Technical colleges keep asking us for a walking machine their robotics students can program, take apart and put back together. I'd like a servo-driven six-legged robot kit, about 200 a year. It should walk forward at 70 mm/s or better, turn on the spot, lift its feet at least 15 mm to get over bench leads, and notice things in its way. It carries 0.2 kg of student equipment, and has to be able to stop and stand at any point in a step while a student looks at it. Parked, it must fit a cupboard bay 420 x 370 x 170 mm, and it should weigh under 3 kg so anyone can lift it with one hand.

It runs on 12 V from its own battery, 50 W on average when walking, and I want 15 minutes of walking from a charge. Students' add-ons need a 12 V feed too. The course is written for the TMS320F2812 processor, so that's fixed, and students must be able to take the processor away for bench work. Programs will hang, so one press has to cut the power to every motor whatever the software is doing.

We're a small sheet-metal shop with an electronics bench. At this number we won't make any moulds or press tools, and the people who put the robots together don't solder. A college technician must be able to change a broken leg with ordinary hand tools.

**Design reasoning**

## What three feet must hold

To walk steadily, three legs stand while three swing. Standing still at any step means the servos hold that load continuously, so I size them by steady torque, not stall.

My mass budget is 2.25 kg. Adding up the links gives more: six legs of 284 g and an 848 g body, 2.55 kg. I use the heavier figure, plus the 0.2 kg payload: 27 N.

- The middle foot stands 141 mm from the centre line and the two opposite it about 97 mm on average, so it carries 97/(97 + 141) = 0.41 of the weight, about 11 N.
- At the rear end of a 40 mm stride that foot is 53 mm outside its lift axis: 11 N x 53 mm = 0.58 N m. The leg's own weight takes off about 0.06, leaving 0.52 N m.
- The knee is worst at a corner leg with its foot drawn in: 9 N x 35 mm = 0.32 N m.

## Choices that shape the leg

| Choice | Taken | Rejected, and why |
|---|---|---|
| Joints per leg | Three: swing, lift, knee | Two: over a 40 mm stride a rear corner leg's reach must change from 64 to 94 mm, so the foot would scrub about 30 mm |
| Hip support | Between two plates | One plate: 11 N at 83 mm, 0.9 N m, would all go into the servo's short output bearing |
| Lift servo | 1.75 N m stall | The 1 N m servo used elsewhere: 0.35 N m steady against 0.52 needed |
| Thigh | One plate on two servo horns | A plate each side: needs another pivot opposite every output, 12 in all |

## Eighteen servos in one case size

Hobby servos state no steady torque, so I take about a third of stall at 6 V.

| Axis | Needs | Steady / stall | Free speed |
|---|---|---|---|
| Swing | 0.12 N m | 0.35 / 1 N m | 350°/s |
| Lift | 0.52 N m | 0.58 / 1.75 N m | 330°/s |
| Knee | 0.32 N m | 0.35 / 1 N m | 350°/s |

The swing figure is for bringing 2.75 kg to 80 mm/s in 0.05 s: 1.5 N a foot at 83 mm. Swinging 15° in a quarter second is 60°/s.

Both types share a case, so one hip bracket serves the swing and lift servos, and one horn serves all eighteen.

## A hip held top and bottom

The plates are 50 mm apart. The swing servo's horn is screwed under the top plate. In line with it below, a flanged 3 x 8 x 4 mm bearing sits in the bottom plate. About 45 mm between supports turns 0.9 N m into 20 N at each. The horn sets the leg's height, so the bearing slides in its seat, with 0.5 mm under its flange to take up tolerances.

Two identical brackets bolt back to back, one turned 90°, putting the lift axis 30 mm outside the swing axis. The front swing brackets reach at most 40.2 mm towards each other as they turn, so the front hips stand 82 mm apart and always pass. Neighbours on one side pass freely only within 33° of mid-swing; the controller limits them beyond that. Walking uses 15°.

The thigh is 80 mm between axes. The foot lies 20 mm beside its middle plane, so 11 N twists it with 0.22 N m. Taken as bending on its 11.9 x 3 mm waist, that is 12 MPa. The same moment on the servo's hollow 5.3 mm spline core gives 17 MPa, or about 38 MPa combined with the 0.52 N m of drive torque. The knee servo rides in a notch in the claw, the flat shin whose tip is the foot.

## Flat blanks and a few bends

With no moulds or press tools, the frame is laser-cut aluminium sheet. 5052-H32 bends to an inside radius equal to its 2 mm thickness.

| Piece | No. | Material | Process and what it asks |
|---|---|---|---|
| Bottom plate | 1 | 5052-H32, 3 mm | Laser; bearing seats cut undersize, then reamed and masked for anodising |
| Top plate | 1 | 5052-H32, 3 mm | Laser |
| Hip bracket | 12 | 5052-H32, 2 mm | Laser, two bends; servo and pivot holes drilled in one jig after bending |
| Thigh, claw | 6 each | 5052-H32, 3 mm | Laser; flat, so one blank serves left and right |
| Battery stop | 2 | 5052-H32, 2 mm | Laser, one bend, nut holes drilled |
| Sensor bracket | 1 | 5052-H32, 2 mm | Laser, one bend |
| Tray | 1 | 5052-H32, 2 mm | Laser |
| Three circuit boards | 1 each | FR4 | Etched, placed and soldered at the electronics bench |
| Battery and stop pads | 3 | Foam | Cut from self-adhesive sheet |

All aluminium pieces are tumbled and anodised black. The claws' tips are then dipped 15 mm deep in air-drying liquid rubber, about 0.5 mm thick, because a bare anodised edge could slip on a smooth bench. Servos, horns, bearings, standoffs, battery, converter, sensors and connectors are bought.

Without a tray the students' equipment would lie on the bare processor module. The tray stands 12 mm above it on four posts, whose studs also hold the main board down. It ends 12 mm short of the red button, so a finger still gets there. Two slots, 56 mm apart, lie either side of the body's middle and take a 20 mm hook-and-loop strap, packed loose in the kit but not on the parts list yet. Tray and posts weigh 53 g and add 2% to the load on the feet.

## Power, and a stop that needs no program

A three-cell 1,500 mAh pack lies on the bottom plate. A 6 V converter hangs above it, 3.5 mm clear of the battery strap. Eighteen stalled servos draw 45 A at 6 V, within the converter's 50 A peak; that is about 27 A from the pack, under its 30 A fuse.

The red latching button opens a run line that alone holds the power transistor on. A broken or unplugged lead does the same. A separate 2 A branch keeps the processor alive and feeds the 12 V outlet.

The processor sits on its own module on two double pin rows. One blocked hole in each socket lets it in one way only. An ultrasonic ranger and two infrared sensors look forward.

## Eighteen leads through moving hips

Each servo keeps its own three-wire lead, with slack looped at each joint. The knee lead is tied to the thigh. A clip on the lift servo carries the swing and knee leads past the top plate. Each leg's three leads are then tied to a main-board pillar, so no pull reaches the plugs. The serial link, supply and servo leads have different connectors, so they can't be swapped with one another.

## Building it and changing a leg

1. Build the legs at the bench, with the servos centred. A gauge holds each swing servo's spline within 0.05 mm of the bearing's axis while its nuts are tightened.
2. Fit the battery to the bottom plate and drop each leg's bearing into its seat.
3. Lower the fitted-out top plate over the horns. Screw the horns first and the pillars' lower screws last, so the hips line up the plates.
4. Plug the leads into the servo controller, then fit the main board with the tray's four posts, plug in its leads, add the module and screw the tray on top.
5. Plug in the battery last.

To change a leg, unplug the battery, take off the tray and its four posts, unplug and lift off the main board, unplug the leg's leads and cut their tie. Take off the belly by its four pillar screws, then undo four horn screws.

## Check against the brief

| Target | Verdict |
|---|---|
| 70 mm/s, turning on the spot | Met by the gait: two 40 mm strides a second, 80 mm/s |
| Feet lifted 15 mm | Met: 20 mm at mid-step |
| Notice obstacles | Sensors fitted; range to be tested |
| 0.2 kg, standing at any step | Not shown: with the payload at the body's middle about a tenth is in hand at the lift axes and less at the knees, but on assumed steady torques. Servo heating to be tested, and a type that overheats replaced by a stronger one, at the knees the lift servo. The tray's slots keep the equipment there, and its own 53 g is in these torques |
| 420 x 370 x 170 mm parked | Met: within about 380 x 310 x 150 mm, resting on its belly with the tray empty |
| Under 3 kg | Met: 2.25 to 2.55 kg |
| 12 V, 50 W mean | Met nominally by a pack of 11.1 V, 12.6 V when full; 50 W to be tested |
| 15 minutes | 16.7 Wh / 50 W = 20 minutes from a new pack run flat, 16 at the usual 80%; to be tested with an aged pack, and a bigger one fitted if it falls short |
| 12 V feed for add-ons | Missed: it is the pack's own voltage, unregulated. Before release the outlet needs a 12 V regulator that steps up as well as down; what it can deliver from the 2 A branch, and its place and cooling on the main board, have to be worked out |
| Removable processor | Met: the tray comes off first, by four screws. The module's 3.3 V and 1.9 V suit the course's TMS320F2812, but the model gives only the chip's place so far; the module's parts list must name it |
| One-press stop | Met against any software fault; missed against a power transistor that failed shorted, which would defeat it. Before release a second one must go in series with it on the same run line, with a check at each press of the button, when both should be off, that shows up a shorted one; the check's circuit and the added heat on the servo controller have to be worked out |
| No moulds, press tools or soldering in assembly; leg changed by hand | Met for a whole leg, with screwdriver, spanner and cutters. Students who refit a swing servo also need the gauge, which must be packed with the kit |
| 200 a year | Suits laser, brake and drilling jigs |

The model still has no 12 V outlet regulator, second power transistor or check for a shorted one.

Weak spots still open:

- The servos have no brakes, so a stop in mid-walk drops the body about 37 mm. The buyer has to be asked whether that will do; if not, the lift axes need brakes.
- The one-sided thigh loads the servos' own output bearings; play at the foot will grow with wear. An endurance run must show whether the second plate is needed.
- Holding the wide parking crouch off the floor with the payload would take an estimated 0.6 N m at a lift axis, over its steady rating. The robot passes through that pose and rests on its belly; the controller must be kept from pausing there.
- The crystal sits 28 mm from the processor's middle, so its tracks are long; it must move beside the chip, and start-up needs testing.
- The feet have only a thin coat of rubber; its wear and its grip on smooth benches need testing.

design.py (build123d, millimetres) builds the pieces and their assembly, and ends with product, the parts list, where each made piece names the folder of its shop programs. Its other words: bodies: what moves as one, the first standing still; joins: how the copies of a body hold; joints: a tree, each at 0 in the pose drawn; cables: drawn only; order: each copy with the way it comes from, and how far; show: about six seconds of the product at work; yearly: how many are made in a year; spec: the ratings, loads, sizes and flows of such a product; drives: what moves each axis; tools: tool points with their payload; balances: it walks, flies, swims or balances. Part 1 of 2:

FILE: design.py
"""A six-legged teaching robot with 18 servos. The front is +y, the left side is -x."""

import math
from collections import defaultdict

from build123d import *


# Servo: standard 55 g size. Its ears bear on z = 0, its output is the z axis, its long end lies at -x.
SERVO_L, SERVO_W = 40.4, 20
SERVO_UP, SERVO_DOWN = 10, 26.7  # case above and below the ears' underside
SERVO_OFFSET = 10.1  # from the middle of the case to the output
SERVO_SEAMS = (4.9, -17.5)
EARS_L, EAR_T, EAR_HOLE = 54.5, 2.5, 4.4  # the ears' open slots are drawn as holes
EAR_PITCH = (49.5, 10)
COLLAR_D, COLLAR_H = 13, 1.6
SPLINE_D, SPLINE_ROOT, SPLINE_TEETH, SPLINE_TOP = 5.9, 5.3, 25, 15.4
LEAD_EXIT = (12.6, 0, -22.7)  # mouth of the lead's grommet
# At 6 V: steady and stall torque in N m, and degrees a second without load. Such servos state no steady torque: a third of stall is taken
SERVO_RATINGS = {"Servo": (0.35, 1, 350), "Lift servo": (0.58, 1.75, 330)}  # the lift axes carry the body: a stronger servo in the same case
WINDOW = SERVO_L + 0.6  # gap that takes the case
HORN_D, HORN_T, HORN_HUB, HORN_TOP, HORN_CIRCLE = 20, 3, 9, 17, 14  # 25-tooth disc horn, four M3

# Sheet and holes
PLATE_T, SHEET_T, BEND_R = 3, 2, 2
M2_HOLE, M2_5_HOLE, M3_HOLE = 2.4, 2.9, 3.4
EAR_BOLT_HOLE = 4.1  # close on M4, and drilled in one jig with the pivot's hole
HORN_HOLE, HORN_PILOT = 3.2, 6  # the head of a horn's centre screw finds the pilot hole
CORNER_R = 2

# Body
MIDDLE_HIP, REAR_HIP = (63, 0), (36, -75)
FRONT_HIP = (41, 75)  # the front swing brackets face each other and sweep 40.2 mm, so they pass at any two angles
LOBE_R, TAIL_R, FLANK_R = 12.5, 33, 50  # plate outline: round each hip, the hollow between the rear hips, and the other hollows
BELLY = 7  # underside of the bottom plate above the floor
PILLAR_L, STANDOFF_AF, STANDOFF_CORNERS = 50, 5.5, 6.4
BODY_PILLARS = [(side * x, y) for x, y in ((30, 46), (27, -30)) for side in (-1, 1)]
BEARING_BORE, BEARING_D, BEARING_W, FLANGE_D, FLANGE_T = 3, 8, 4, 9.5, 0.9  # F693ZZ
BEARING_SEAT, SEAT_CHAMFER = 8.01, 0.3  # H7: the servo sets the hip's height, so the outer ring slides in its seat
PIVOT_FLOAT, PIVOT_SHIM_T = 0.5, 0.5  # from the plate up to the bearing's flange; from the inner ring up to the bracket
CLINCH_HOLE = 4.2  # for an M3 self-clinching nut
SIDE_WINDOW, SIDE_WINDOW_AT = (46, 14), (36, 7)  # a slot in each flank of both plates saves weight
FLOOR_WINDOW, FLOOR_WINDOW_Y = (22, 22), (-26, 0, 26)  # the same under the battery
BOTTOM_Z = BELLY + PLATE_T  # upper face of the bottom plate
ROOF_Z = BOTTOM_Z + PILLAR_L  # underside of the top plate
DECK_Z = ROOF_Z + PLATE_T

# Leg
COXA, THIGH_L = 30, 80  # swing axis to lift axis, lift axis to knee
BRACKET_L, BRACKET_REACH = 58, 11  # over the tabs; tabs and floor beyond the servo's middle plane
BRACKET_TAPER = (10, 25)  # depths between which the back narrows to the floor's width
BRACKET_CROSS, BRACKET_BOLTS = 13, 9  # depth and side of the square of bolts that joins two brackets
PIVOT_Z = BOTTOM_Z + PIVOT_FLOAT + FLANGE_T + PIVOT_SHIM_T  # underside of the swing bracket's floor
BRACKET_DEPTH = ROOF_Z - HORN_TOP - PIVOT_Z
LIFT_Z = ROOF_Z - HORN_TOP - BRACKET_CROSS
THIGH_SIDE = BRACKET_CROSS + HORN_TOP  # from the leg's middle plane to the thigh's inner face
THIGH_R, THIGH_HOLLOW_R = 12, 60
CLAW_TIP, CLAW_TIP_R = (23.5, -102), 4  # from the knee axis
CLAW_SHOULDER, CLAW_OUTER_R, CLAW_SHOULDER_R = (17.5, 39), 145, 10
CLAW_WAIST, CLAW_INNER_R, CLAW_THROAT_R = (26.5, -60), 90, 20
CLAW_SLOTS = [((21, -7), (28, -28), 6.5), ((15.5, 24), (15.5, 3), 4)]  # ends and width

# Each leg: hip, the side that its thigh lies on, heading at mid-swing, and as it stands: heading, lean of the claw, foot above the floor
CORNER_HEADING = 42
LEGS = {
    "left front": ((-FRONT_HIP[0], FRONT_HIP[1]), 1, 180 - CORNER_HEADING, 135, 9, 7),
    "left middle": ((-MIDDLE_HIP[0], 0), 1, 180, 183, 11, 0),
    "left rear": ((-REAR_HIP[0], REAR_HIP[1]), 1, 180 + CORNER_HEADING, 219, 5, 0),
    "right front": (FRONT_HIP, -1, CORNER_HEADING, 37, 6, 0),
    "right middle": (MIDDLE_HIP, -1, 0, -1, 13, 0),
    "right rear": (REAR_HIP, -1, -CORNER_HEADING, -54, 4, 0),
}
HIPS = [leg[0] for leg in LEGS.values()]
# The front pair and the rear pair pass at any two swing angles, and neighbours on one side at any two within 33 degrees of mid-swing.
# Beyond that the controller limits those in pairs, as it keeps a raised knee off the main board; each axis is listed with its own limits
SWING, LIFT_RANGE, KNEE_RANGE = 45, (-40, 80), (-75, 50)  # each way; thigh above level; claw's lean less the thigh's rise

# Supply, between the plates
BATTERY, PAD_T, BATTERY_WIRE_Z = (34, 75, 26), 2, 21  # it lies in the middle; its leads leave at the rear, so high above its underside
STRAP_W, STRAP_T = 20, 1.5
STOP_W, STOP_H, STOP_FOOT = 30, 18, 15  # a padded stop at each end of the battery
STOP_BOLTS = [(-9, 10), (9, 10)]  # from the stop's face
CONVERTER, CONVERTER_Y, CONVERTER_HOLES, CONVERTER_LUG_T = (40, 60, 17), 11, 70, 2
CONVERTER_WIRE_PITCH, CONVERTER_WIRE_Z = 4.5, -12  # 6 V out, common, 12 V in
GROMMET_AT, GROMMET_HOLE, GROMMET_BORE = (10.5, -50), 28, 24  # the converter's plug passes through it
XT60, MR60 = (2, 7.2), (3, 6.6)  # poles and pitch of the battery's and the converter's connectors
BULLET_D, BULLET_HOLE, BULLET_T = 3.5, 2.7, 8.2  # their contacts, the board's holes, and the housings' thickness
BULLET_MOUTH, BULLET_NOSE, BULLET_BACK = 16.4, 7, 11  # from the pins to the header's mouth; the socket inside and outside it

# Sensors, at the front of the top plate
SENSOR_Y, SENSOR_W, SENSOR_H, SENSOR_FOOT, SENSOR_FOOT_W = 66, 46, 26, 15, 30
SENSOR_BOLTS = [(-9, -10), (9, -10)]  # from the bracket's face
SONAR, SONAR_Z, SONAR_GAP = (45, 20), 15, 4
SONAR_BOLTS = [(x, y) for x in (-19.5, 19.5) for y in (-7, 7)]
SONAR_WINDOW = (12, 8)
EYE_POST_L = 25

# Boards
BOARD_T, PITCH, PIN, PIN_HOLE, PIN_TAIL = 1.6, 2.54, 0.64, 1, 3
BOARD_HOLE, BOARD_CORNER_R = 3.2, 1
MAIN_BOARD, MAIN_AT, MAIN_TURN = (116, 148), (13, -1), -12  # it stands askew, right of the centre line
MAIN_HOLES = [(-44.5, -42), (-44.5, 44), (30, -55), (13, 61.5)]  # the tray's four posts hold the board down here, clear of the module
MAIN_PROPS = [(30, -22), (20, 42)]  # pillars that the board only rests on, under the keys' side
MODULE, MODULE_AT = (82, 106), (0, 4)
TRAY_CORNERS = [(-50, -47), (36, -62), (18, 69), (-50, 48)]  # on the main board's axes; it leaves a finger room at the stop button
TRAY_POST_L, TRAY_POST_DEPTH, TRAY_STUD_L, TRAY_STRAP_X = 25, 8, 6, 28  # the last from the body's middle to each strap slot
ROW_X, ROW_Y, ROW_PINS, ROW_SOCKET_H = 37, 2, 32, 8.5  # two double pin rows carry the module
ROW_KEY = (PITCH / 2, (1.5 - ROW_PINS / 2) * PITCH)  # this hole of each socket is plugged and its pin left out, so the module fits one way only
DSP_AT, DSP_TURN, CRYSTAL_AT = (0, 15), 135, (16, 38)
TERMINAL_PITCH, TERMINAL_HOLE, TERMINAL_MOUTH, TERMINAL_BACK, TERMINAL_AXIS = 5.08, 1.4, 10, 20, 4  # MSTB 5.08 plugs
TERMINALS = {"supply": (3, (-51, -56), 90), "bench": (2, (30, 67), 0), "outlet": (2, (-53.5, 58.5), 180)}  # under the main board: poles, place, turn
PORT_X, PORT_Y, PORT_PITCH = 52, -14, 12  # under the main board's right edge, where fingers reach them
MAIN_LINK = (PORT_X, PORT_Y)
PORTS = {name: (PORT_X, PORT_Y + k * PORT_PITCH) for k, name in enumerate(("sonar", "left eye", "right eye"), 1)}
STOP_SWITCH_AT, STOP_SWITCH, STOP_CAP, STOP_TRAVEL = (-52.5, 65), (8.5, 8.5, 8.2), (10, 14), 2.5  # red, on the front corner, clear of every leg; its body, and its cap's diameter and top
STOP_PINS, STOP_PIN_HOLE = [(x, y) for y in (-2.5, 2.5) for x in (-2.5, 0, 2.5)], 0.9
MAIN_SWITCH_AT, MAIN_SWITCH, MAIN_LEVER, MAIN_TRAVEL = (48, -65), (12.7, 6.9, 8), (4, 3, 4), 4  # on the rear corner
MAIN_PINS, MAIN_PIN_HOLE = [(x, 0) for x in (-4.7, 0, 4.7)], 1.6
CONTROLLER, CONTROLLER_MIDDLE, CONTROLLER_Y, CONTROLLER_POST_L = (60, 92), (0, -13), 8, 12  # servo channels in front, power behind
CONTROLLER_HOLES = [(x, y) for x in (-25.5, 25.5) for y in (-28.5, 28.5)] + [(-25.5, -54)]
CHANNEL_X, CHANNEL_PITCH = 22, 4.5
CHANNELS = [(side * CHANNEL_X, (4 - k) * CHANNEL_PITCH) for side in (-1, 1) for k in range(9)]  # three for each leg
CONTROLLER_LINK, CONTROLLER_INLET, CONTROLLER_SUPPLY = (0, -16), (-10, -43), (-26, -41)  # serial link, battery, and the main board's supply
CONTROLLER_CONVERTER = (GROMMET_AT[0], -24)  # on the underside
FUSE_AT, FUSE_HOLDER, FUSE_PIN_HOLE, FUSE_PEG_HOLE = (-11.5, -36.5), (20, 6, 17.5), 1.4, 2.4
FUSE_PINS = [(side * x, y) for side in (-1, 1) for x in (2.9, 6.4) for y in (-1.25, 1.25)]
PLUG, PLUG_L, PLUG_KEY = (7.9, 2.6), 14, 0.6  # servo plug, with two bevelled edges
SUPPLY_PLUG, SUPPLY_PLUG_L, SUPPLY_PITCH = (8.4, 4.2), 8, 2.5  # XH: it and a servo plug don't fit each other's header
LINK_PITCH, LINK_PIN, LINK_HOLE = 2, 0.5, 0.75  # JST PH, for the serial link alone: it mates with no servo, sensor or supply lead
LINK_HEADER, LINK_WALL, LINK_FLOOR = (7.9, 4.5, 6), 0.5, 1.5
LINK_OFFSET, LINK_PLAY, LINK_TOP = 0.55, 0.1, 8  # from the pins to the shroud's middle; round the plug's nose; the plug's top above the board
GRIP = 0.02  # spring contacts are drawn as holes this much tighter than their pins

# Leads
WIRE_D, OUTLET_D, POWER_D = 1.3, 2.4, 3.5  # 0.33 (the serial link 0.22), 1.5 and 4 mm2
TIE_W, TIE_T, BUNDLE_D = 2.5, 1, 3 * WIRE_D + 0.1
THIGH_TIE_X = THIGH_L / 2
CLIP_BORE, CLIP_W, CLIP_T, CLIP_REACH = 5, 8, 1.2, 9  # P-clip under an ear screw of each lift servo; from the screw to the leads
ARCH_Z = 100  # the leads turn over under the main board, and go down into their plugs
WAIST_TOP = math.sqrt((THIGH_HOLLOW_R + THIGH_R) ** 2 - (THIGH_L / 2) ** 2) - THIGH_HOLLOW_R
FREE_PLUG_AT, FREE_PLUG_TURN = (-92, -19, 86), -110  # it hangs on the outlet lead, over the left middle hip

# Walk
STANCE = (48, 58)  # claw's tip outside and below the lift axis
STRIDE, STEP_UP, STEP_TURN = 40, 20, 6
TUCK = 37  # with its feet this far up the robot rests on its belly
SIT = 5  # so it does in its crouch, with the thighs so many degrees higher

X, Y, Z = (1, 0, 0), (0, 1, 0), (0, 0, 1)
UP = (Align.CENTER, Align.CENTER, Align.MIN)
DOWN = (Align.CENTER, Align.CENTER, Align.MAX)


def meet(a, ra, b, rb):
    """The point at ra from a and at rb from b that lies left of the line from a to b."""
    a, span = Vector(a), Vector(b) - Vector(a)
    along = (ra**2 - rb**2 + span.length**2) / (2 * span.length)
    way = span.normalized()
    return a + way * along + Vector(-way.Y, way.X) * math.sqrt(ra**2 - along**2)


def toward(a, b, distance):
    return Vector(a) + (Vector(b) - Vector(a)).normalized() * distance


def corners(sketch, *points):
    return [sketch.vertices().sort_by_distance(Vector(p))[0] for p in points]


def shifted(points, dx, dy):
    return [(x + dx, y + dy) for x, y in points]


def ear_holes(middle=0):
    """Centres of the four holes in a servo's ears, about the middle of its case."""
    return [(middle + i * EAR_PITCH[0] / 2, j * EAR_PITCH[1] / 2) for i in (-1, 1) for j in (-1, 1)]


def horn_holes():
    return [place.position for place in PolarLocations(HORN_CIRCLE / 2, 4, start_angle=45).local_locations]


def bracket_bolts(middle):
    return [(middle + i * BRACKET_BOLTS / 2, -BRACKET_CROSS + j * BRACKET_BOLTS / 2) for i in (-1, 1) for j in (-1, 1)]


def pin_row(count, pitch=PITCH):
    return [((k - (count - 1) / 2) * pitch, 0) for k in range(count)]


def link_pins():
    return pin_row(3, LINK_PITCH)


def row_pins():
    return [(x, y) for y, _ in pin_row(ROW_PINS) for x, _ in pin_row(2)]


MAIN_PLACE = Pos(*MAIN_AT, DECK_Z + PILLAR_L) * Rot(0, 0, MAIN_TURN)
TRAY_PLACE = MAIN_PLACE * Pos(0, 0, BOARD_T + TRAY_POST_L)
MAIN_PILLARS = [tuple((MAIN_PLACE * Pos(x, y)).position)[:2] for x, y in MAIN_HOLES + MAIN_PROPS]
CONVERTER_BOLTS = [(0, CONVERTER_Y + end * CONVERTER_HOLES / 2) for end in (-1, 1)]
STRAP_X = (BATTERY[0] + STRAP_T) / 2
STOP_PLACES = [Rot(0, 0, turn) * Pos(0, BATTERY[1] / 2 + PAD_T, BOTTOM_Z) for turn in (0, 180)]  # front, rear
STOP_SCREWS = [tuple((place * Pos(x, y)).position)[:2] for place in STOP_PLACES for x, y in STOP_BOLTS]


# Made pieces


def horn_pattern():
    with BuildSketch() as pattern:
        Circle(HORN_PILOT / 2)
        with Locations(*horn_holes()):
            Circle(HORN_HOLE / 2)
    return pattern.sketch


def body_outline():
    """A round lobe at each hip, and a hollow arc from each lobe to the next."""
    ring = sorted(HIPS, key=lambda hip: -math.atan2(hip[1], hip[0]))
    gaps = [(a, b, TAIL_R if a[1] == b[1] == REAR_HIP[1] else FLANK_R) for a, b in zip(ring, ring[1:] + ring[:1])]
    hollows = [meet(a, LOBE_R + r, b, LOBE_R + r) for a, b, r in gaps]
    with BuildSketch() as outline:
        with BuildLine():
            for k, (a, b, r) in enumerate(gaps):
                ThreePointArc(toward(a, hollows[k - 1], LOBE_R), toward(a, (0, 0), -LOBE_R), toward(a, hollows[k], LOBE_R))
                RadiusArc(toward(a, hollows[k], LOBE_R), toward(b, hollows[k], LOBE_R), -r)
        make_face()
        with Locations(*[(side * SIDE_WINDOW_AT[0], SIDE_WINDOW_AT[1]) for side in (-1, 1)]):
            SlotOverall(*SIDE_WINDOW, rotation=90, mode=Mode.SUBTRACT)
    return outline.sketch


def make_top_plate():
    outline, pattern = body_outline(), horn_pattern()
    screws = BODY_PILLARS + MAIN_PILLARS + CONVERTER_BOLTS + shifted(CONTROLLER_HOLES, 0, CONTROLLER_Y) + shifted(SENSOR_BOLTS, 0, SENSOR_Y)
    with BuildPart() as plate:
        with BuildSketch():
            add(outline)
            with Locations(*HIPS):
                add(pattern, mode=Mode.SUBTRACT)
            with Locations(*screws):
                Circle(M3_HOLE / 2, mode=Mode.SUBTRACT)
            with Locations(GROMMET_AT):  # way for the converter's lead
                Circle(GROMMET_HOLE / 2, mode=Mode.SUBTRACT)
        extrude(amount=PLATE_T)
    return plate.part


def make_bottom_plate(seat=BEARING_SEAT, lead_in=SEAT_CHAMFER):
    outline = body_outline()
    with BuildPart() as plate:
        with BuildSketch():
            add(outline)
            with Locations(*HIPS):  # seats for the F693ZZ bearings
                Circle(seat / 2, mode=Mode.SUBTRACT)
            with Locations(*BODY_PILLARS, *STOP_SCREWS):
                Circle(M3_HOLE / 2, mode=Mode.SUBTRACT)
            with Locations((-STRAP_X, 0), (STRAP_X, 0)):  # slots for the battery strap
                SlotOverall(STRAP_W + 1, PLATE_T, rotation=90, mode=Mode.SUBTRACT)
            with Locations(*[(0, y) for y in FLOOR_WINDOW_Y]):
                RectangleRounded(*FLOOR_WINDOW, 2 * CORNER_R, mode=Mode.SUBTRACT)
        extrude(amount=PLATE_T)
        if lead_in:
            with Locations(*[(x, y, PLATE_T) for x, y in HIPS]):
                CounterSinkHole(seat / 2, seat / 2 + lead_in, counter_sink_angle=90)
    return plate.part


def make_hip_bracket():
    """A servo sits between the two tabs, either way round; the back is at +y and the floor carries the pivot."""
    back, bend = COXA / 2, BEND_R + SHEET_T
    with BuildPart() as bracket:
        with BuildSketch(Plane.YZ) as section:
            with Locations((-BRACKET_REACH, 0)):
                Rectangle(BRACKET_REACH + back, BRACKET_DEPTH, align=(Align.MIN, Align.MAX))
            fillet(section.vertices().group_by(Axis.X)[-1], bend)
            with Locations((back - SHEET_T, -SHEET_T)):
                RectangleRounded(BRACKET_L, BRACKET_DEPTH - 2 * SHEET_T, BEND_R, align=(Align.MAX, Align.MAX), mode=Mode.SUBTRACT)
        extrude(amount=BRACKET_L / 2, both=True)
        with BuildSketch(Plane.XZ):
            half = [(WINDOW / 2, -bend), (WINDOW / 2, 1), (BRACKET_L / 2, 1), (BRACKET_L / 2, -BRACKET_TAPER[0]), (WINDOW / 2, -BRACKET_TAPER[1]), (WINDOW / 2, -BRACKET_DEPTH - 1)]
            Polygon(*half[::-1], *[(-x, z) for x, z in half], align=None)
            with Locations(*bracket_bolts(-SERVO_OFFSET), *bracket_bolts(SERVO_OFFSET)):
                Circle(M2_5_HOLE / 2, mode=Mode.SUBTRACT)
        extrude(amount=COXA, both=True, mode=Mode.INTERSECT)
        fillet(bracket.edges().filter_by(Axis.Z).group_by(Axis.Y)[0], CORNER_R)
        with Locations(*ear_holes()):
            Hole(EAR_BOLT_HOLE / 2, bend)
        with Locations(*[(x, 0, -BRACKET_DEPTH) for x in (-SERVO_OFFSET, SERVO_OFFSET)]):  # pivot, in line with the output
            Hole(CLINCH_HOLE / 2, bend)
    return bracket.part


def make_thigh():
    hip, knee = (0, 0), (THIGH_L, 0)
    hollow = meet(hip, THIGH_R + THIGH_HOLLOW_R, knee, THIGH_R + THIGH_HOLLOW_R)
    pattern = horn_pattern()
    with BuildPart() as thigh:
        with BuildSketch():
            with BuildLine():
                Line((0, -THIGH_R), (THIGH_L, -THIGH_R))
                ThreePointArc((THIGH_L, -THIGH_R), (THIGH_L + THIGH_R, 0), toward(knee, hollow, THIGH_R))
                RadiusArc(toward(knee, hollow, THIGH_R), toward(hip, hollow, THIGH_R), THIGH_HOLLOW_R)
                ThreePointArc(toward(hip, hollow, THIGH_R), (-THIGH_R, 0), (0, -THIGH_R))
            make_face()
            with Locations(hip, knee):
                add(pattern, mode=Mode.SUBTRACT)
        extrude(amount=PLATE_T)
    return thigh.part


def make_claw():
    """The knee axis is the origin; the servo stands in a notch that is open to the inside, its long end up."""
    outer = meet(CLAW_TIP, CLAW_OUTER_R - CLAW_TIP_R, CLAW_SHOULDER, CLAW_OUTER_R)
    inner = meet(CLAW_TIP, CLAW_INNER_R + CLAW_TIP_R, CLAW_WAIST, CLAW_INNER_R)
    heel, toe = toward(CLAW_TIP, inner, CLAW_TIP_R), toward(CLAW_TIP, outer, -CLAW_TIP_R)
    edge, top, under = -SERVO_W / 2, CLAW_SHOULDER[1], SERVO_OFFSET - BRACKET_L / 2
    throat = (inner.X + math.sqrt(CLAW_INNER_R**2 - (under - inner.Y) ** 2), under)
    notch = [(edge, SERVO_OFFSET - WINDOW / 2), (edge, SERVO_OFFSET + WINDOW / 2)]
    with BuildPart() as claw:
        with BuildSketch() as outline:
            with BuildLine():
                Polyline(CLAW_SHOULDER, (edge, top), (edge, under), throat)
                RadiusArc(throat, heel, CLAW_INNER_R)
                ThreePointArc(heel, (CLAW_TIP[0], CLAW_TIP[1] - CLAW_TIP_R), toe)
                RadiusArc(toe, CLAW_SHOULDER, -CLAW_OUTER_R)
            make_face()
            fillet(corners(outline, throat), CLAW_THROAT_R)
            fillet(corners(outline, CLAW_SHOULDER), CLAW_SHOULDER_R)
            with Locations((0, SERVO_OFFSET)):
                Rectangle(SERVO_W + 0.6, WINDOW, mode=Mode.SUBTRACT)
            fillet(corners(outline, (edge, top), (edge, under), *notch), CORNER_R)
            with Locations(*[(y, x) for x, y in ear_holes(SERVO_OFFSET)]):
                Circle(EAR_HOLE / 2, mode=Mode.SUBTRACT)
            for a, b, width in CLAW_SLOTS:
                SlotCenterPoint((Vector(a) + Vector(b)) / 2, a, width, mode=Mode.SUBTRACT)
        extrude(amount=PLATE_T)
    return claw.part


def angle_section(foot, height):
    """Section of an angle that stands on the x axis, its outer face on the y axis and its foot toward +x."""
    with BuildSketch() as section:
        Polygon((0, 0), (foot, 0), (foot, SHEET_T), (SHEET_T, SHEET_T), (SHEET_T, height), (0, height), align=None)
        fillet(corners(section, (SHEET_T, SHEET_T)), BEND_R)
        fillet(corners(section, (0, 0)), BEND_R + SHEET_T)
    return section.sketch


def make_battery_stop():
    section = angle_section(STOP_FOOT, STOP_H)
    with BuildPart() as stop:
        extrude(Plane.YZ * section, amount=STOP_W / 2, both=True)
        fillet(stop.edges().filter_by(Axis.Y).group_by(Axis.Z)[-1] + stop.edges().filter_by(Axis.Z).group_by(Axis.Y)[-1], CORNER_R)
        with Locations(*STOP_BOLTS):
            Hole(CLINCH_HOLE / 2, SHEET_T)
    return stop.part


def sensor_openings():
    with BuildSketch() as openings:
        with Locations(*shifted(SONAR_BOLTS, 0, SONAR_Z)):
            Circle(M2_HOLE / 2)
        with Locations((0, SONAR_Z)):
            RectangleRounded(*SONAR_WINDOW, CORNER_R)
    return openings.sketch


def make_sensor_bracket():
    section, openings, bend = angle_section(SENSOR_FOOT, SENSOR_H), sensor_openings(), BEND_R + SHEET_T
    with BuildPart() as bracket:
        extrude(Plane.YZ.rotated((0, 0, 180)) * section, amount=SENSOR_W / 2, both=True)
        with Locations((-SENSOR_W / 2, 0, bend), (SENSOR_W / 2, 0, bend)):
            Box(SENSOR_W - SENSOR_FOOT_W, 2 * SENSOR_FOOT, bend, align=DOWN, mode=Mode.SUBTRACT)
        fillet(bracket.edges().filter_by(Axis.Y).group_by(Axis.Z)[-1] + bracket.edges().filter_by(Axis.Z).group_by(Axis.Y)[0], CORNER_R)
        extrude(Plane.XZ * openings, amount=SHEET_T, both=True, mode=Mode.SUBTRACT)
        with Locations(*SENSOR_BOLTS):
            Hole(M3_HOLE / 2, SHEET_T)
    return bracket.part


def make_tray():
    """It carries the students' equipment; its strap slots lie either side of the body's middle."""
    middle = Vector(MAIN_AT).rotate(Axis.Z, -MAIN_TURN) * -1
    with BuildPart() as tray:
        with BuildSketch() as outline:
            Polygon(*TRAY_CORNERS, align=None)
            fillet(outline.vertices(), 2 * CORNER_R)
            with Locations(*MAIN_HOLES):
                Circle(M3_HOLE / 2, mode=Mode.SUBTRACT)
            with Locations((middle.X - TRAY_STRAP_X, middle.Y), (middle.X + TRAY_STRAP_X, middle.Y)):
                SlotOverall(STRAP_W + 1, PLATE_T, rotation=90, mode=Mode.SUBTRACT)
        extrude(amount=SHEET_T)
    return tray.part


def foam_pad(width, length):
    with BuildPart() as pad:
        with BuildSketch():
            RectangleRounded(width, length, CORNER_R)
        extrude(amount=PAD_T)
    return pad.part


def make_battery_pad():
    return foam_pad(BATTERY[0] - 2, BATTERY[1] - 2)


def make_stop_pad():
    return foam_pad(STOP_W, STOP_H - BEND_R - SHEET_T)


def bare_board(size, holes, centre=(0, 0)):
    """holes: the centres for each diameter."""
    with BuildPart() as board:
        with BuildSketch():
            with Locations(centre):
                RectangleRounded(*size, BOARD_CORNER_R)
            for d, centres in holes.items():
                with Locations(*centres):
                    Circle(d / 2, mode=Mode.SUBTRACT)
        extrude(amount=BOARD_T)
    return board.part


def module_pins():
    return [p for side in (-1, 1) for p in shifted(row_pins(), side * ROW_X, ROW_Y)]


def make_main_board():
    ports = [p for at in PORTS.values() for p in shifted(pin_row(3), *at)]
    terminals = [(Pos(*at) * Rot(0, 0, turn) * Pos(*p)).position for poles, at, turn in TERMINALS.values() for p in pin_row(poles, TERMINAL_PITCH)]
    switches = {STOP_PIN_HOLE: shifted(STOP_PINS, *STOP_SWITCH_AT), MAIN_PIN_HOLE: shifted(MAIN_PINS, *MAIN_SWITCH_AT)}
    return bare_board(MAIN_BOARD, {BOARD_HOLE: MAIN_HOLES, PIN_HOLE: module_pins() + ports, LINK_HOLE: shifted(link_pins(), *MAIN_LINK), TERMINAL_HOLE: terminals, **switches})


def make_processor_module():
    return bare_board(MODULE, {PIN_HOLE: module_pins()}, MODULE_AT)


def make_servo_controller():
    headers = [p for at in CHANNELS for p in shifted(pin_row(3), *at)]
    link = shifted(link_pins(), *CONTROLLER_LINK)
    supply = shifted([(y, x) for x, y in pin_row(3, SUPPLY_PITCH)], *CONTROLLER_SUPPLY)
    power = shifted(pin_row(*XT60), *CONTROLLER_INLET) + shifted(pin_row(*MR60), *CONTROLLER_CONVERTER)
    fuse = {FUSE_PIN_HOLE: shifted(FUSE_PINS, *FUSE_AT), FUSE_PEG_HOLE: [FUSE_AT]}
    return bare_board(CONTROLLER, {BOARD_HOLE: CONTROLLER_HOLES, PIN_HOLE: headers + supply, LINK_HOLE: link, BULLET_HOLE: power, **fuse}, CONTROLLER_MIDDLE)


# Bought pieces


def spline_section():
    with BuildSketch() as section:
        Polygon(*[Vector((SPLINE_ROOT, SPLINE_D)[k % 2] / 2, 0).rotate(Axis.Z, k * 180 / SPLINE_TEETH) for k in range(2 * SPLINE_TEETH)], align=None)
    return section.sketch


def make_servo_case():
    middle, end = -SERVO_OFFSET, SERVO_L / 2 - SERVO_OFFSET
    with BuildPart() as case:
        with BuildSketch(Plane.XY.offset(-SERVO_DOWN)):
            with Locations((middle, 0)):
                RectangleRounded(SERVO_L, SERVO_W, 1)
        extrude(amount=SERVO_DOWN + SERVO_UP)
        with Locations(Location((middle - SERVO_L / 2, 0, SERVO_UP), (0, 45, 0))):  # sloped end of the gear cover
            Box(4, SERVO_W + 1, 4, mode=Mode.SUBTRACT)
        for z in SERVO_SEAMS:
            with BuildSketch(Plane.XY.offset(z)):
                with Locations((middle, 0)):
                    Rectangle(SERVO_L + 1, SERVO_W + 1)
                    RectangleRounded(SERVO_L - 0.5, SERVO_W - 0.5, 0.8, mode=Mode.SUBTRACT)
            extrude(amount=0.25, mode=Mode.SUBTRACT)
        with BuildSketch():
            with Locations((middle, 0)):
                RectangleRounded(EARS_L, SERVO_W, 1.6)
            with Locations(*ear_holes(middle)):
                Circle(EAR_HOLE / 2, mode=Mode.SUBTRACT)
        extrude(amount=EAR_T)
        with BuildSketch(Plane.XZ):  # a rib on each ear
            with Locations((middle, EAR_T)):
                Trapezoid(EARS_L - 1, 2, 18, align=(Align.CENTER, Align.MIN))
        extrude(amount=0.7, both=True)
        with BuildSketch(Plane.XY.offset(SERVO_UP)):  # collar, and the cover over the third gear
            Circle(COLLAR_D / 2)
            with Locations((-8, 0)):
                Circle(5)
        extrude(amount=COLLAR_H)
        with Locations((0, 0, SERVO_UP + COLLAR_H)):
            Hole(SPLINE_ROOT / 2 + 0.05, 2)
        with BuildSketch(Plane.XY.offset(-SERVO_DOWN)):  # sunk heads of the four case screws
            with Locations((middle, 0)):
                with GridLocations(SERVO_L - 5.4, SERVO_W - 5.4, 2, 2):
                    Circle(1.9)
                    Circle(1.5, mode=Mode.SUBTRACT)
        extrude(amount=1, mode=Mode.SUBTRACT)
        with Locations((end, 0, LEAD_EXIT[2])):  # grommet of the lead
            Box(LEAD_EXIT[0] - end, 6.5, 3.6, align=(Align.MIN, Align.CENTER, Align.CENTER))
    return case.part


def make_servo_output():
    teeth, collar = spline_section(), SERVO_UP + COLLAR_H
    with BuildPart() as output:
        with Locations((0, 0, collar - 2)):
            Cylinder(SPLINE_ROOT / 2, 2.5, align=UP)
        extrude(Plane.XY.offset(collar + 0.5) * teeth, amount=SPLINE_TOP - collar - 0.5)
        with Locations((0, 0, SPLINE_TOP)):
            Hole(1.5, 5.3)
    return output.part


def make_horn():
    teeth, foot = spline_section(), SERVO_UP + COLLAR_H + 0.5
    with BuildPart() as horn:
        with Locations((0, 0, HORN_TOP)):
            Cylinder(HORN_D / 2, HORN_T, align=DOWN)
            Cylinder(HORN_HUB / 2, HORN_TOP - foot, align=DOWN)
            Hole(HORN_HOLE / 2)
            with Locations(*horn_holes()):
                Hole(1.5)
        extrude(Plane.XY.offset(foot) * teeth, amount=SPLINE_TOP - foot, mode=Mode.SUBTRACT)
    return horn.part


def pan_screw(d, length, head_d, head_h):
    """ISO 7045"""
    with BuildPart() as screw:
        with BuildSketch(Plane.XZ):
            with BuildLine():
                tip = 0.12 * d
                Polyline((head_d / 2, 0.42 * head_h), (head_d / 2, 0), (d / 2, 0), (d / 2, tip - length), (d / 2 - tip, -length), (0, -length), (0, head_h), (0.29 * head_d, head_h))
                RadiusArc((0.29 * head_d, head_h), (head_d / 2, 0.42 * head_h), head_h)
            make_face()
        revolve(axis=Axis.Z)
        with BuildSketch(Plane.XY.offset(head_h)):
            Rectangle(0.5 * head_d, 0.2 * d)
            Rectangle(0.2 * d, 0.5 * head_d)
        extrude(amount=-0.6 * head_h, mode=Mode.SUBTRACT)
    return screw.part


def make_pivot_screw():
    """ISO 7380 M3 x 8"""
    with BuildPart() as screw:
        with BuildSketch(Plane.XZ):
            with BuildLine():
                Polyline((2.85, 0.25), (2.85, 0), (1.5, 0), (1.5, -7.6), (1.1, -8), (0, -8), (0, 1.65), (1.2, 1.65))
                RadiusArc((1.2, 1.65), (2.85, 0.25), 3)
            make_face()
        revolve(axis=Axis.Z)
        with BuildSketch(Plane.XY.offset(1.65)):
            RegularPolygon(1, 6, major_radius=False)
        extrude(amount=-1, mode=Mode.SUBTRACT)
    return screw.part


def hexagon(d, flats, height, collar=0):
    """A nut; a locknut has a collar."""
    with BuildPart() as nut:
        with BuildSketch():
            RegularPolygon(flats / 2, 6, major_radius=False)
        extrude(amount=height)
        if collar:
            Cylinder(0.47 * flats, height + collar, align=UP)
        Hole(d / 2)
    return nut.part


def make_clinch_nut():
    """M3, self-clinching: its shank goes down into the sheet."""
    with BuildPart() as nut:
        Cylinder(3.15, 1.5, align=UP)
        Cylinder(CLINCH_HOLE / 2, 0.9, align=DOWN)
        Hole(1.5)
    return nut.part


def make_standoff(length, depth, stud=0):
    """M3, 5.5 across flats, tapped so deep from each end; a stud takes the place of the lower thread."""
    with BuildPart() as standoff:
        Cylinder(0.59 * STANDOFF_AF, length, align=UP)
        chamfer(standoff.edges().filter_by(GeomType.CIRCLE), 0.08 * STANDOFF_AF)
        with BuildSketch():
            RegularPolygon(STANDOFF_AF / 2, 6, major_radius=False, rotation=30)
        extrude(amount=length, mode=Mode.INTERSECT)
        with Locations(*[(0, 0, z) for z in ([length - depth] if stud else [0, length - depth])]):
            Cylinder(1.5, depth, align=UP, mode=Mode.SUBTRACT)
        if stud:
            Cylinder(1.5, stud, align=DOWN)
    return standoff.part


def ring(bore, outside, height):
    with BuildPart() as sleeve:
        Cylinder(outside / 2, height, align=UP)
        Hole(bore / 2)
    return sleeve.part


def make_bearing_inner():
    return ring(BEARING_BORE, 4.4, BEARING_W)


def make_bearing_outer():
    with BuildPart() as outer:
        Cylinder(BEARING_D / 2, BEARING_W, align=UP)
        with Locations((0, 0, BEARING_W)):
            Cylinder(FLANGE_D / 2, FLANGE_T, align=DOWN)
        Hole(2.25)
        with Locations((0, 0, 0), (0, 0, BEARING_W)):  # the shields lie below the faces
            Hole(3.45, 0.3)
    return outer.part


def make_battery():
    with BuildPart() as pack:
        Box(*BATTERY, align=UP)
        fillet(pack.edges().filter_by(Axis.Y), 3)
    return pack.part


def keyed_section(size, bevel):
    """Two bevelled corners at +y let a plug in one way only."""
    with BuildSketch() as section:
        Rectangle(*size)
        chamfer(section.vertices().group_by(Axis.Y)[-1], bevel)
    return section.sketch


def bullet_section(kind, wall=0):
    """Across the axis of an XT60 or MR60, which lies on z = 0; one end is bevelled, as its key."""
    poles, pitch = kind
    return Plane.XZ.offset(BULLET_MOUTH) * Pos(0, BULLET_T / 2) * Rot(0, 0, -90) * keyed_section((BULLET_T - 2 * wall, (poles - 1) * pitch + BULLET_T - 2 * wall), 2 - wall / 2)


def bullet_contacts(kind, y):
    return [Location((x, y, BULLET_T / 2), (90, 0, 0)) for x, _ in pin_row(*kind)]


def bullet_header(kind):
    """Male, for a board: its pins go down through z = 0 and its mouth faces -y."""
    body, mouth = bullet_section(kind), bullet_section(kind, 0.7)
    with BuildPart() as header:
        extrude(body, amount=BULLET_MOUTH + 2, dir=Y)
        extrude(mouth, amount=BULLET_NOSE, dir=Y, mode=Mode.SUBTRACT)
        with Locations(*bullet_contacts(kind, BULLET_NOSE - BULLET_MOUTH)):
            Cylinder(BULLET_D / 2, BULLET_NOSE - 1, align=UP)
        with Locations(*[(x, y, 2) for x, y in pin_row(*kind)]):
            Cylinder(BULLET_HOLE / 2 - 0.1, PIN_TAIL + 2, align=DOWN)
    return header.part


def bullet_socket(kind):
    """Female, on the live lead, where it sits in its header."""
    body, nose = bullet_section(kind), bullet_section(kind, 0.8)
    with BuildPart() as socket:
        extrude(body, amount=-BULLET_BACK, dir=Y)
        extrude(nose, amount=BULLET_NOSE, dir=Y)
        with Locations(*bullet_contacts(kind, BULLET_NOSE - BULLET_MOUTH)):
            Cylinder((BULLET_D - GRIP) / 2, BULLET_NOSE, align=UP, mode=Mode.SUBTRACT)
    return socket.part


def make_battery_strap():
    """Round the battery, its pad and the bottom plate, from the plate's underside."""
    inside = (BATTERY[0], PLATE_T + PAD_T + BATTERY[2])
    with BuildPart() as strap:
        with BuildSketch(Plane.XZ) as loop:
            with Locations((0, inside[1] / 2)):
                Rectangle(inside[0] + 2 * STRAP_T, inside[1] + 2 * STRAP_T)
                fillet(loop.vertices().group_by(Axis.Y)[-1], 3 + STRAP_T)
                fillet(loop.vertices().group_by(Axis.Y)[0], STRAP_T)
        extrude(amount=STRAP_W / 2, both=True)
        with BuildSketch(Plane.XZ) as room:
            Rectangle(*inside, align=(Align.CENTER, Align.MIN))
            fillet(room.vertices().group_by(Axis.Y)[-1], 3)
        extrude(amount=STRAP_W, both=True, mode=Mode.SUBTRACT)
    return strap.part


def make_converter():
    """A potted case with fins that hangs under z = 0; its three wires leave at -y."""
    with BuildPart() as case:
        Box(*CONVERTER, align=DOWN)
        with Locations((0, 0, -CONVERTER[2])):
            with GridLocations(4, 0, 9, 1):
                Box(2, CONVERTER[1], 2.5, align=UP, mode=Mode.SUBTRACT)
        with BuildSketch():
            SlotCenterToCenter(CONVERTER_HOLES, 8, rotation=90)
            with GridLocations(0, CONVERTER_HOLES, 1, 2):
                Circle(M3_HOLE / 2, mode=Mode.SUBTRACT)
        extrude(amount=-CONVERTER_LUG_T)
    return case.part


def make_grommet():
    """A snap bushing; its flange bears on z = 0 and two fingers catch under the plate."""
    wall = GROMMET_HOLE / 2 - 0.1
    with BuildPart() as grommet:
        Cylinder(GROMMET_HOLE / 2 + 1.5, 1.6, align=UP)
        Cylinder(wall, PLATE_T + 3, align=DOWN)
        with BuildSketch(Plane.XZ):
            Polygon((wall - 0.6, -PLATE_T), (wall - 0.6, -PLATE_T - 3), (wall + 0.5, -PLATE_T), align=None)
            mirror(about=Plane.YZ)
        extrude(amount=2, both=True)
        Hole(GROMMET_BORE / 2)
        fillet(grommet.edges().filter_by(GeomType.CIRCLE).group_by(Axis.Z)[-1], 0.8)
        with Locations((0, -2.4, -0.5), (0, 2.4, -0.5)):  # slits free the fingers
            Box(GROMMET_HOLE, 0.8, PLATE_T + 3, align=DOWN, mode=Mode.SUBTRACT)
    return grommet.part


def make_stop_switch():
    """A latching push switch that stands on z = 0."""
    with BuildPart() as body:
        Box(*STOP_SWITCH, align=UP)
        chamfer(body.faces().sort_by(Axis.Z)[-1].edges(), 0.3)
        with Locations((0, 0, STOP_SWITCH[2])):
            Box(3.5, 3.5, STOP_TRAVEL + 2, align=DOWN, mode=Mode.SUBTRACT)
        with Locations(*STOP_PINS):
            Box(0.6, 0.3, PIN_TAIL, align=DOWN)
    return body.part


def make_stop_button():
    """Out, where it stands in its switch: the drives may run."""
    with BuildPart() as button:
        with Locations((0, 0, STOP_CAP[1])):
            Cylinder(STOP_CAP[0] / 2, STOP_CAP[1] - STOP_SWITCH[2] - STOP_TRAVEL - 0.2, align=DOWN)
            fillet(button.edges().sort_by(Axis.Z)[-1], 1.5)
            Box(3.3, 3.3, STOP_CAP[1] - STOP_SWITCH[2] + 1.8, align=DOWN)
    return button.part


def make_main_switch():
    """A slide switch that stands on z = 0; its lever runs along x."""
    with BuildPart() as body:
        Box(*MAIN_SWITCH, align=UP)
        with Locations((0, 0, MAIN_SWITCH[2])):
            Box(MAIN_LEVER[0] + MAIN_TRAVEL + 0.2, MAIN_LEVER[1] + 0.2, 1, align=DOWN, mode=Mode.SUBTRACT)
        with Locations(*MAIN_PINS):
            Box(1.2, 0.4, PIN_TAIL, align=DOWN)
    return body.part


def make_main_lever():
    """Switched on."""
    with BuildPart() as lever:
        with Locations((-MAIN_TRAVEL / 2, 0, MAIN_SWITCH[2] + MAIN_LEVER[2])):
            Box(*MAIN_LEVER[:2], MAIN_LEVER[2] + 0.95, align=DOWN)
    return lever.part


def make_fuse_holder():
    """For a standard blade fuse, which goes in from above."""
    with BuildPart() as holder:
        Box(*FUSE_HOLDER, align=UP)
        with Locations((0, 0, FUSE_HOLDER[2])):
            Box(19.2, 4.2, 8, align=DOWN, mode=Mode.SUBTRACT)
            with GridLocations(9.3, 0, 2, 1):
                Box(5.4, 0.65 - GRIP, 15, align=DOWN, mode=Mode.SUBTRACT)
        with Locations(*FUSE_PINS):
            Box(1.1, 0.5, PIN_TAIL, align=DOWN)
        Cylinder(FUSE_PEG_HOLE / 2 - 0.1, PIN_TAIL, align=DOWN)
    return holder.part


def make_fuse():
    """Where it sits in its holder."""
    with BuildPart() as fuse:
        with Locations((0, 0, FUSE_HOLDER[2] - 8)):
            Box(19, 4, 12.3, align=UP)
            with GridLocations(9.3, 0, 2, 1):
                Box(5.2, 0.65, 6.5, align=DOWN)
    return fuse.part


def make_sonar():
    """It looks along +z; its connector stands on the back."""
    with BuildPart() as sonar:
        Box(*SONAR, BOARD_T, align=UP)
        with Locations(*SONAR_BOLTS):
            Hole(1.1)
        with Locations((-10, 0, BOARD_T), (10, 0, BOARD_T)):
            Cylinder(8, 12, align=UP)
            with Locations((0, 0, 12)):
                Hole(6.5, 1)
        Box(8, 4, 6, align=DOWN)
    return sonar.part


def make_eye():
    """An infrared obstacle sensor about its screw hole: sender and receiver look along +y, the connector is at -y."""
    with BuildPart() as eye:
        with Locations((0, 6, 0)):
            Box(14, 30, BOARD_T, align=UP)
        Hole(BOARD_HOLE / 2)
        with Locations(*[Location((x, 18, BOARD_T + 2.3), (-90, 0, 0)) for x in (-3.5, 3.5)]):
            Cylinder(2.5, 7, align=UP)
            with Locations((0, 0, 7)):
                Sphere(2.45)
        with Locations((3, 9, BOARD_T)):  # trimmer for the range
            Box(6, 6, 4.5, align=UP)
        with Locations((0, -7, BOARD_T)):
            Box(8, 4, 4, align=UP)
    return eye.part


def pin_header(pins, size):
    with BuildPart() as header:
        Box(*size, PITCH, align=UP)
        with Locations(*[(x, y, -PIN_TAIL) for x, y in pins]):
            Box(PIN, PIN, PIN_TAIL + PITCH + 6, align=UP)
    return header.part


def pin_socket(pins, size, height, tails):
    with BuildPart() as socket:
        Box(*size, height, align=UP)
        with Locations(*[(x, y, height if tails else 0) for x, y in pins]):
            Box(PIN - GRIP, PIN - GRIP, 13, mode=Mode.SUBTRACT)
        if tails:
            with Locations(*pins):
                Box(PIN, PIN, PIN_TAIL, align=DOWN)
    return socket.part


def keyed_row(key):
    return [pin for pin in row_pins() if math.dist(pin, key) > PIN]


def make_row_header():
    """It is fitted upside down, so its missing pin lies at the other end."""
    return pin_header(keyed_row((ROW_KEY[0], -ROW_KEY[1])), (2 * PITCH, ROW_PINS * PITCH))


def make_row_socket():
    return pin_socket(keyed_row(ROW_KEY), (2 * PITCH, ROW_PINS * PITCH), ROW_SOCKET_H, True)


def keyed_header(size, pitch):
    """Three pins in a shroud, for a plug of that size."""
    outside, mouth = (size[0] + 1.4, size[1] + 1.4), keyed_section((size[0] + 0.2, size[1] + 0.2), PLUG_KEY)
    with BuildPart() as header:
        Box(*outside, PITCH + 6.5, align=UP)
        extrude(Plane.XY.offset(PITCH) * mouth, amount=PLUG_L, mode=Mode.SUBTRACT)
        add(pin_header(pin_row(3, pitch), size))
    return header.part


def keyed_plug(size, pitch, length):
    with BuildPart() as plug:
        add(pin_socket(pin_row(3, pitch), size, length, False))
        chamfer(plug.edges().filter_by(Axis.Z).group_by(Axis.Y)[-1], PLUG_KEY)
    return plug.part


def link_section(inset):
    """So far inside the shroud of a JST PH header, about its pins."""
    return Pos(0, -LINK_OFFSET) * keyed_section([side - 2 * inset for side in LINK_HEADER[:2]], PLUG_KEY)


def make_link_header():
    mouth = link_section(LINK_WALL)
    with BuildPart() as header:
        with Locations((0, -LINK_OFFSET)):
            Box(*LINK_HEADER, align=UP)
        extrude(Plane.XY.offset(LINK_FLOOR) * mouth, amount=LINK_TOP, mode=Mode.SUBTRACT)
        with Locations(*[(x, y, -PIN_TAIL) for x, y in link_pins()]):
            Box(LINK_PIN, LINK_PIN, PIN_TAIL + LINK_HEADER[2] - 1, align=UP)
    return header.part


def make_link_plug():
    """Where it sits in its header; its collar stands above the shroud."""
    nose = link_section(LINK_WALL + LINK_PLAY)
    with BuildPart() as plug:
        extrude(Plane.XY.offset(LINK_FLOOR) * nose, amount=LINK_TOP - LINK_FLOOR)
        with Locations((0, -LINK_OFFSET, LINK_TOP)):
            Box(*LINK_HEADER[:2], LINK_TOP - LINK_HEADER[2] - LINK_PLAY, align=DOWN)
        with Locations(*link_pins()):
            Box(LINK_PIN - GRIP, LINK_PIN - GRIP, LINK_HEADER[2], align=UP, mode=Mode.SUBTRACT)
    return plug.part


def terminal_header(poles):
    """It lies on z = 0 with its mouth toward +y."""
    with BuildPart() as header:
        with Locations((0, TERMINAL_MOUTH, 0)):
            Box(poles * TERMINAL_PITCH + 2, 12, 8.6, align=(Align.CENTER, Align.MAX, Align.MIN))
        with Locations((0, TERMINAL_MOUTH, TERMINAL_AXIS)):
            Box(poles * TERMINAL_PITCH, 16, 6, mode=Mode.SUBTRACT)
        with Locations(*pin_row(poles, TERMINAL_PITCH)):
            Box(0.95, 0.95, PIN_TAIL, align=DOWN)
    return header.part


def terminal_plug(poles):
    """Where it sits in its header."""
    with BuildPart() as plug:
        with Locations((0, TERMINAL_MOUTH, TERMINAL_AXIS)):
            Box(poles * TERMINAL_PITCH, 8, 6 + GRIP, align=(Align.CENTER, Align.MAX, Align.CENTER))
        with Locations((0, TERMINAL_MOUTH, 0)):
            Box(poles * TERMINAL_PITCH, TERMINAL_BACK - TERMINAL_MOUTH, 13, align=(Align.CENTER, Align.MIN, Align.MIN))
        with Locations(*pin_row(poles, TERMINAL_PITCH)):
            with Locations((0, TERMINAL_MOUTH + 5, 13)):  # clamp screws
                Hole(1.9, 2)
            with Locations((0, TERMINAL_BACK, TERMINAL_AXIS)):  # wire entries
                Box(3.2, 6, 3.6, mode=Mode.SUBTRACT)
    return plug.part


def make_lead_clip():
    """A P-clip, screwed shut. Its screw is the z axis and its loop lies at -x; the leads run along y."""
    radius = CLIP_BORE / 2 + CLIP_T
    with BuildPart() as clip:
        with BuildSketch(Plane.XZ):
            with Locations((-CLIP_REACH, 0)):
                Rectangle(CLIP_REACH + CLIP_W / 2, 2 * CLIP_T, align=(Align.MIN, Align.MIN))
                with Locations((0, radius)):
                    Circle(radius)
                    Circle(CLIP_BORE / 2, mode=Mode.SUBTRACT)
        extrude(amount=CLIP_W / 2, both=True)
        fillet(clip.edges().filter_by(Axis.Z).group_by(Axis.X)[-1], 0.4 * CLIP_W)
        Hole(EAR_HOLE / 2)
    return clip.part


def cable_tie(width, height, radius):
    """Drawn tight round a section about the origin; the head is at +y."""
    with BuildPart() as tie:
        with BuildSketch():
            RectangleRounded(width + 2 * TIE_T, height + 2 * TIE_T, radius + TIE_T)
            RectangleRounded(width, height, radius, mode=Mode.SUBTRACT)
        extrude(amount=TIE_W / 2, both=True)
        with Locations((0, height / 2 + TIE_T / 2, 0)):
            Box(4.5, 3.6, 4.7, align=(Align.CENTER, Align.MIN, Align.CENTER))
    return tie.part


def make_thigh_tie():
    return cable_tie(PLATE_T + WIRE_D + 0.3, THIGH_R + WAIST_TOP + 0.1, 0.1)


def make_bundle_tie():
    return cable_tie(STANDOFF_CORNERS, STANDOFF_AF + BUNDLE_D, 1.5)


# Where the copies go, and in which order

PLACES, BODIES = defaultdict(list), defaultdict(list, body=[])
JOINS, JOINTS, DRIVES, CABLES = [], [], [], []
FLIP = Rot(180, 0, 0)


def copy(piece, place, body="body"):
    PLACES[piece].append(place)
    BODIES[body].append(f"{piece}-{len(PLACES[piece])}")
    return BODIES[body][-1]


def point(frame, local=(0, 0, 0)):
    return (frame * Pos(*local)).position


def way(frame, local):
    return (point(frame, local) - frame.position).normalized()


def frame_at(origin, x_dir, z_dir):
    return Location(Plane(origin, x_dir, z_dir))


def put(copies, frame=Location(), local=Z, travel=20):
    return {"put": copies, "from": tuple(way(frame, local)), "travel": travel}


def fasten(piece, frame, spots, body="body", travel=15):
    """One step that brings a screw, nut or pillar down the frame's z to each spot."""
    return put([copy(piece, frame * Pos(*spot), body) for spot in spots], frame, travel=travel)


def fasten_below(piece, frame, spots, depth, body="body", travel=15):
    """The same from the other side, against a face so far below the frame."""
    return fasten(piece, frame * Pos(0, 0, -depth) * FLIP, [(x, -y) for x, y, *_ in spots], body, travel)


def fit_servo(kind, frame, slide, plate_t, screw, case_body, output_body, clip_side=0):
    """Slides a servo into its bracket or claw and bolts its ears down. clip_side: the screw of the long end that also holds a clip for leads."""
    unit = [copy(f"{kind} case", frame, case_body), copy(f"{kind} output", frame, output_body)]
    holes, ears = ear_holes(-SERVO_OFFSET), frame * Pos(0, 0, EAR_T)
    clipped = [hole for hole in holes[:2] if hole[1] * clip_side > 0]
    steps = [put(unit, *slide, 35), fasten(screw, ears, [hole for hole in holes if hole not in clipped], case_body)]
    for hole in clipped:
        clip = ears * Pos(*hole) * Rot(0, 0, -90 * clip_side)
        steps += [fasten("Lead clip", clip, [(0, 0)], case_body), fasten("Claw screw", clip, [(0, 0, 2 * CLIP_T)], case_body)]
    for end, pair in ((-1, holes[:2]), (1, holes[2:])):  # the nuts come in from the ends, under the screws
        nuts = fasten_below("Ear nut", frame, pair, plate_t, case_body)["put"]
        steps.append({"put": nuts, "path": [tuple(way(frame, Z) * -7), tuple(way(frame, X) * end * 30)]})
    return unit, steps


def clinch(piece, sheet, frame, spots, body="body"):
    step = fasten(piece, frame, spots, body)
    JOINS.extend([nut, sheet, "press"] for nut in step["put"])  # the sheet flows into the nut's groove
    return step


def horn_screws(frame, body):
    return fasten("Short screw", frame * Pos(0, 0, HORN_TOP + PLATE_T), horn_holes(), body)


def centre_screw(frame, body):
    return fasten("Short screw", frame, [(0, 0, HORN_TOP)], body)


def thigh_rise(lean, foot):
    """The thigh's angle above level that puts the claw's tip so far above the floor."""
    knee = foot + CLAW_TIP_R - Vector(CLAW_TIP).rotate(Axis.Z, lean).Y
    return math.degrees(math.asin((knee - LIFT_Z) / THIGH_L))

class Leg:
    """The frames of one leg: x points outward, and the thigh lies toward side * y."""

    def __init__(self, name):
        self.name = name
        self.at, self.side, self.neutral, self.heading, self.lean, foot = LEGS[name]
        self.rise = thigh_rise(self.lean, foot)
        self.hip = Pos(*self.at, LIFT_Z) * Rot(0, 0, self.heading)
        self.thigh = self.hip * Pos(COXA, 0, 0) * Rot(0, -self.rise, 0)
        self.shin = self.thigh * Pos(THIGH_L, 0, 0) * Rot(0, self.rise - self.lean, 0)
        self.out = (0, self.side, 0)
        self.upright = frame_at((0, self.side * BRACKET_CROSS, 0), (0, 0, -1), self.out)
        self.servos = {"swing": self.hip * frame_at((0, 0, BRACKET_CROSS), self.out, Z), "lift": self.hip * Pos(COXA, 0, 0) * self.upright, "knee": self.shin * self.upright}
        self.swing_horn = Pos(*self.at, ROOF_Z - HORN_TOP)

    def plate(self, link, inner_face):
        """Place of a flat piece that stands upright in the leg."""
        return link * Pos(0, self.side * (inner_face + PLATE_T / 2) + PLATE_T / 2, 0) * Rot(90, 0, 0)

    def via(self, link, at, heading, across=None):
        """A point of a lead, given as on a left leg."""
        frame, mirrored = getattr(self, link), lambda v: (v[0], self.side * v[1], v[2])
        return (f"{self.name} {link}", point(frame, mirrored(at)), way(frame, mirrored(heading)), across and way(frame, mirrored(across)))


def build_leg(leg):
    """The steps that build a leg aside; its joints and drives are noted on the way."""
    hip, thigh, shin = (f"{leg.name} {link}" for link in ("hip", "thigh", "shin"))
    swing_bracket = leg.hip * frame_at((0, -leg.side * SERVO_OFFSET, BRACKET_CROSS), (0, -1, 0), Z)
    lift_bracket = leg.hip * frame_at((COXA, leg.side * BRACKET_CROSS, SERVO_OFFSET), (0, 0, -leg.side), leg.out)
    backs, bolts = leg.hip * frame_at((COXA / 2 - SHEET_T, 0, 0), Y, (-1, 0, 0)), shifted(bracket_bolts(0), 0, BRACKET_CROSS)
    brackets = [copy("Hip bracket", place, hip) for place in (swing_bracket, lift_bracket)]
    clinching = clinch("Pivot nut", brackets[0], leg.servos["swing"] * Pos(0, 0, SHEET_T - BRACKET_DEPTH), [(0, 0)], hip)
    steps = [put(brackets[:1]), clinching, put(brackets[1:], leg.hip, X), fasten("Bracket screw", backs, bolts, hip), fasten_below("Bracket nut", backs, bolts, 2 * SHEET_T, hip)]

    # The bearing and its shim ride in on their screw
    bearing = Pos(*leg.at, PIVOT_Z - PIVOT_SHIM_T - BEARING_W)
    rings = [copy("Bearing outer ring", bearing), copy("Bearing inner ring", bearing, hip)]
    pivot_steps = [fasten("Pivot screw", bearing * FLIP, [(0, 0)], hip), put(rings), fasten("Pivot spacer", bearing, [(0, 0, BEARING_W)], hip)]
    steps.append(put([f"@{leg.name} pivot"], FLIP))

    # The swing servo's nuts are tightened in a gauge that holds its spline within 0.05 mm of the bearing's axis
    swing, fitting = fit_servo("Servo", leg.servos["swing"], (leg.hip, (-1, 0, 0)), SHEET_T, "Ear screw", hip, "body")
    steps += fitting
    lift, fitting = fit_servo("Lift servo", leg.servos["lift"], (leg.hip, X), SHEET_T, "Ear screw", hip, thigh, leg.side)
    steps += fitting + [put([copy("Horn", leg.swing_horn)]), centre_screw(leg.swing_horn, "body")]

    ends = [leg.thigh * Pos(x, 0, 0) * leg.upright for x in (0, THIGH_L)]
    plate, inward = copy("Thigh", leg.plate(leg.thigh, THIGH_SIDE), thigh), (0, -leg.side, 0)
    thigh_steps = [put([plate]), put([copy("Horn", end, thigh) for end in ends], leg.hip, inward), *[horn_screws(end, thigh) for end in ends]]
    claw = copy("Claw", leg.plate(leg.shin, BRACKET_CROSS - PLATE_T), shin)
    knee, fitting = fit_servo("Servo", leg.servos["knee"], (leg.shin, (-1, 0, 0)), PLATE_T, "Claw screw", shin, thigh)
    for (_, output), horn in zip((swing, lift, knee), (leg.swing_horn, *ends)):  # each spline stands as its horn does
        piece, _, number = output.rpartition("-")
        PLACES[piece][int(number) - 1] = horn
    tie = copy("Thigh tie", leg.thigh * frame_at((THIGH_TIE_X, leg.side * (THIGH_SIDE + (PLATE_T - WIRE_D - 0.2) / 2), (WAIST_TOP - THIGH_R) / 2), (0, -1, 0), X), thigh)
    JOINS.append([tie, plate, "tie"])
    steps += [put([f"@{thigh}"], leg.hip, leg.out), centre_screw(ends[0], thigh), put([f"@{shin}"], leg.hip, inward), centre_screw(ends[1], thigh), {"put": [tie], "in_place": "tied"}]

    across, bent = tuple(way(leg.hip, (0, -1, 0))), leg.lean - leg.rise
    for joint, on, moves, frame, axis, limits, now, unit in (
        ("swing", "body", hip, leg.hip, Z, (leg.neutral - SWING, leg.neutral + SWING), leg.heading, swing),
        ("lift", hip, thigh, leg.thigh, across, LIFT_RANGE, leg.rise, lift),
        ("knee", thigh, shin, leg.shin, across, KNEE_RANGE, bent, knee),
    ):
        JOINTS.append({"name": f"{leg.name} {joint}", "type": "hinge", "on": on, "moves": moves, "at": tuple(frame.position), "axis": axis, "range": [round(limit - now) for limit in limits]})
        rated, peak, speed = SERVO_RATINGS[unit[0].partition(" case")[0]]
        DRIVES.append({"joint": f"{leg.name} {joint}", "by": unit, "rated": rated, "peak": peak, "speed": speed})
    groups = {f"{leg.name} pivot": pivot_steps, thigh: thigh_steps, shin: [put([claw]), *fitting], f"{leg.name} leg": steps}
    return [{"group": name, "steps": its_steps} for name, its_steps in groups.items()]


def fit_leg(leg):
    """The bearing pilots the leg into its seat in the bottom plate, and the leg stands on its flange until the horn's screws draw it up."""
    return [*build_leg(leg), put([f"@{leg.name} leg"], travel=70)]


BATTERY_PLACE = Pos(0, 0, BOTTOM_Z + PAD_T)


def fit_stop(name, place):
    stop = copy("Battery stop", place)
    face = place * frame_at((0, 0, (STOP_H + BEND_R + SHEET_T) / 2), X, (0, -1, 0))
    pad = copy("Stop pad", face)
    JOINS.append([pad, stop, "glue"])
    steps = [put([stop]), clinch("Stop nut", stop, place * Pos(0, 0, SHEET_T), STOP_BOLTS), put([pad], face)]
    return [{"group": name, "steps": steps}, put([f"@{name}"], place, Y), fasten_below("Plate screw", place, STOP_BOLTS, PLATE_T)]
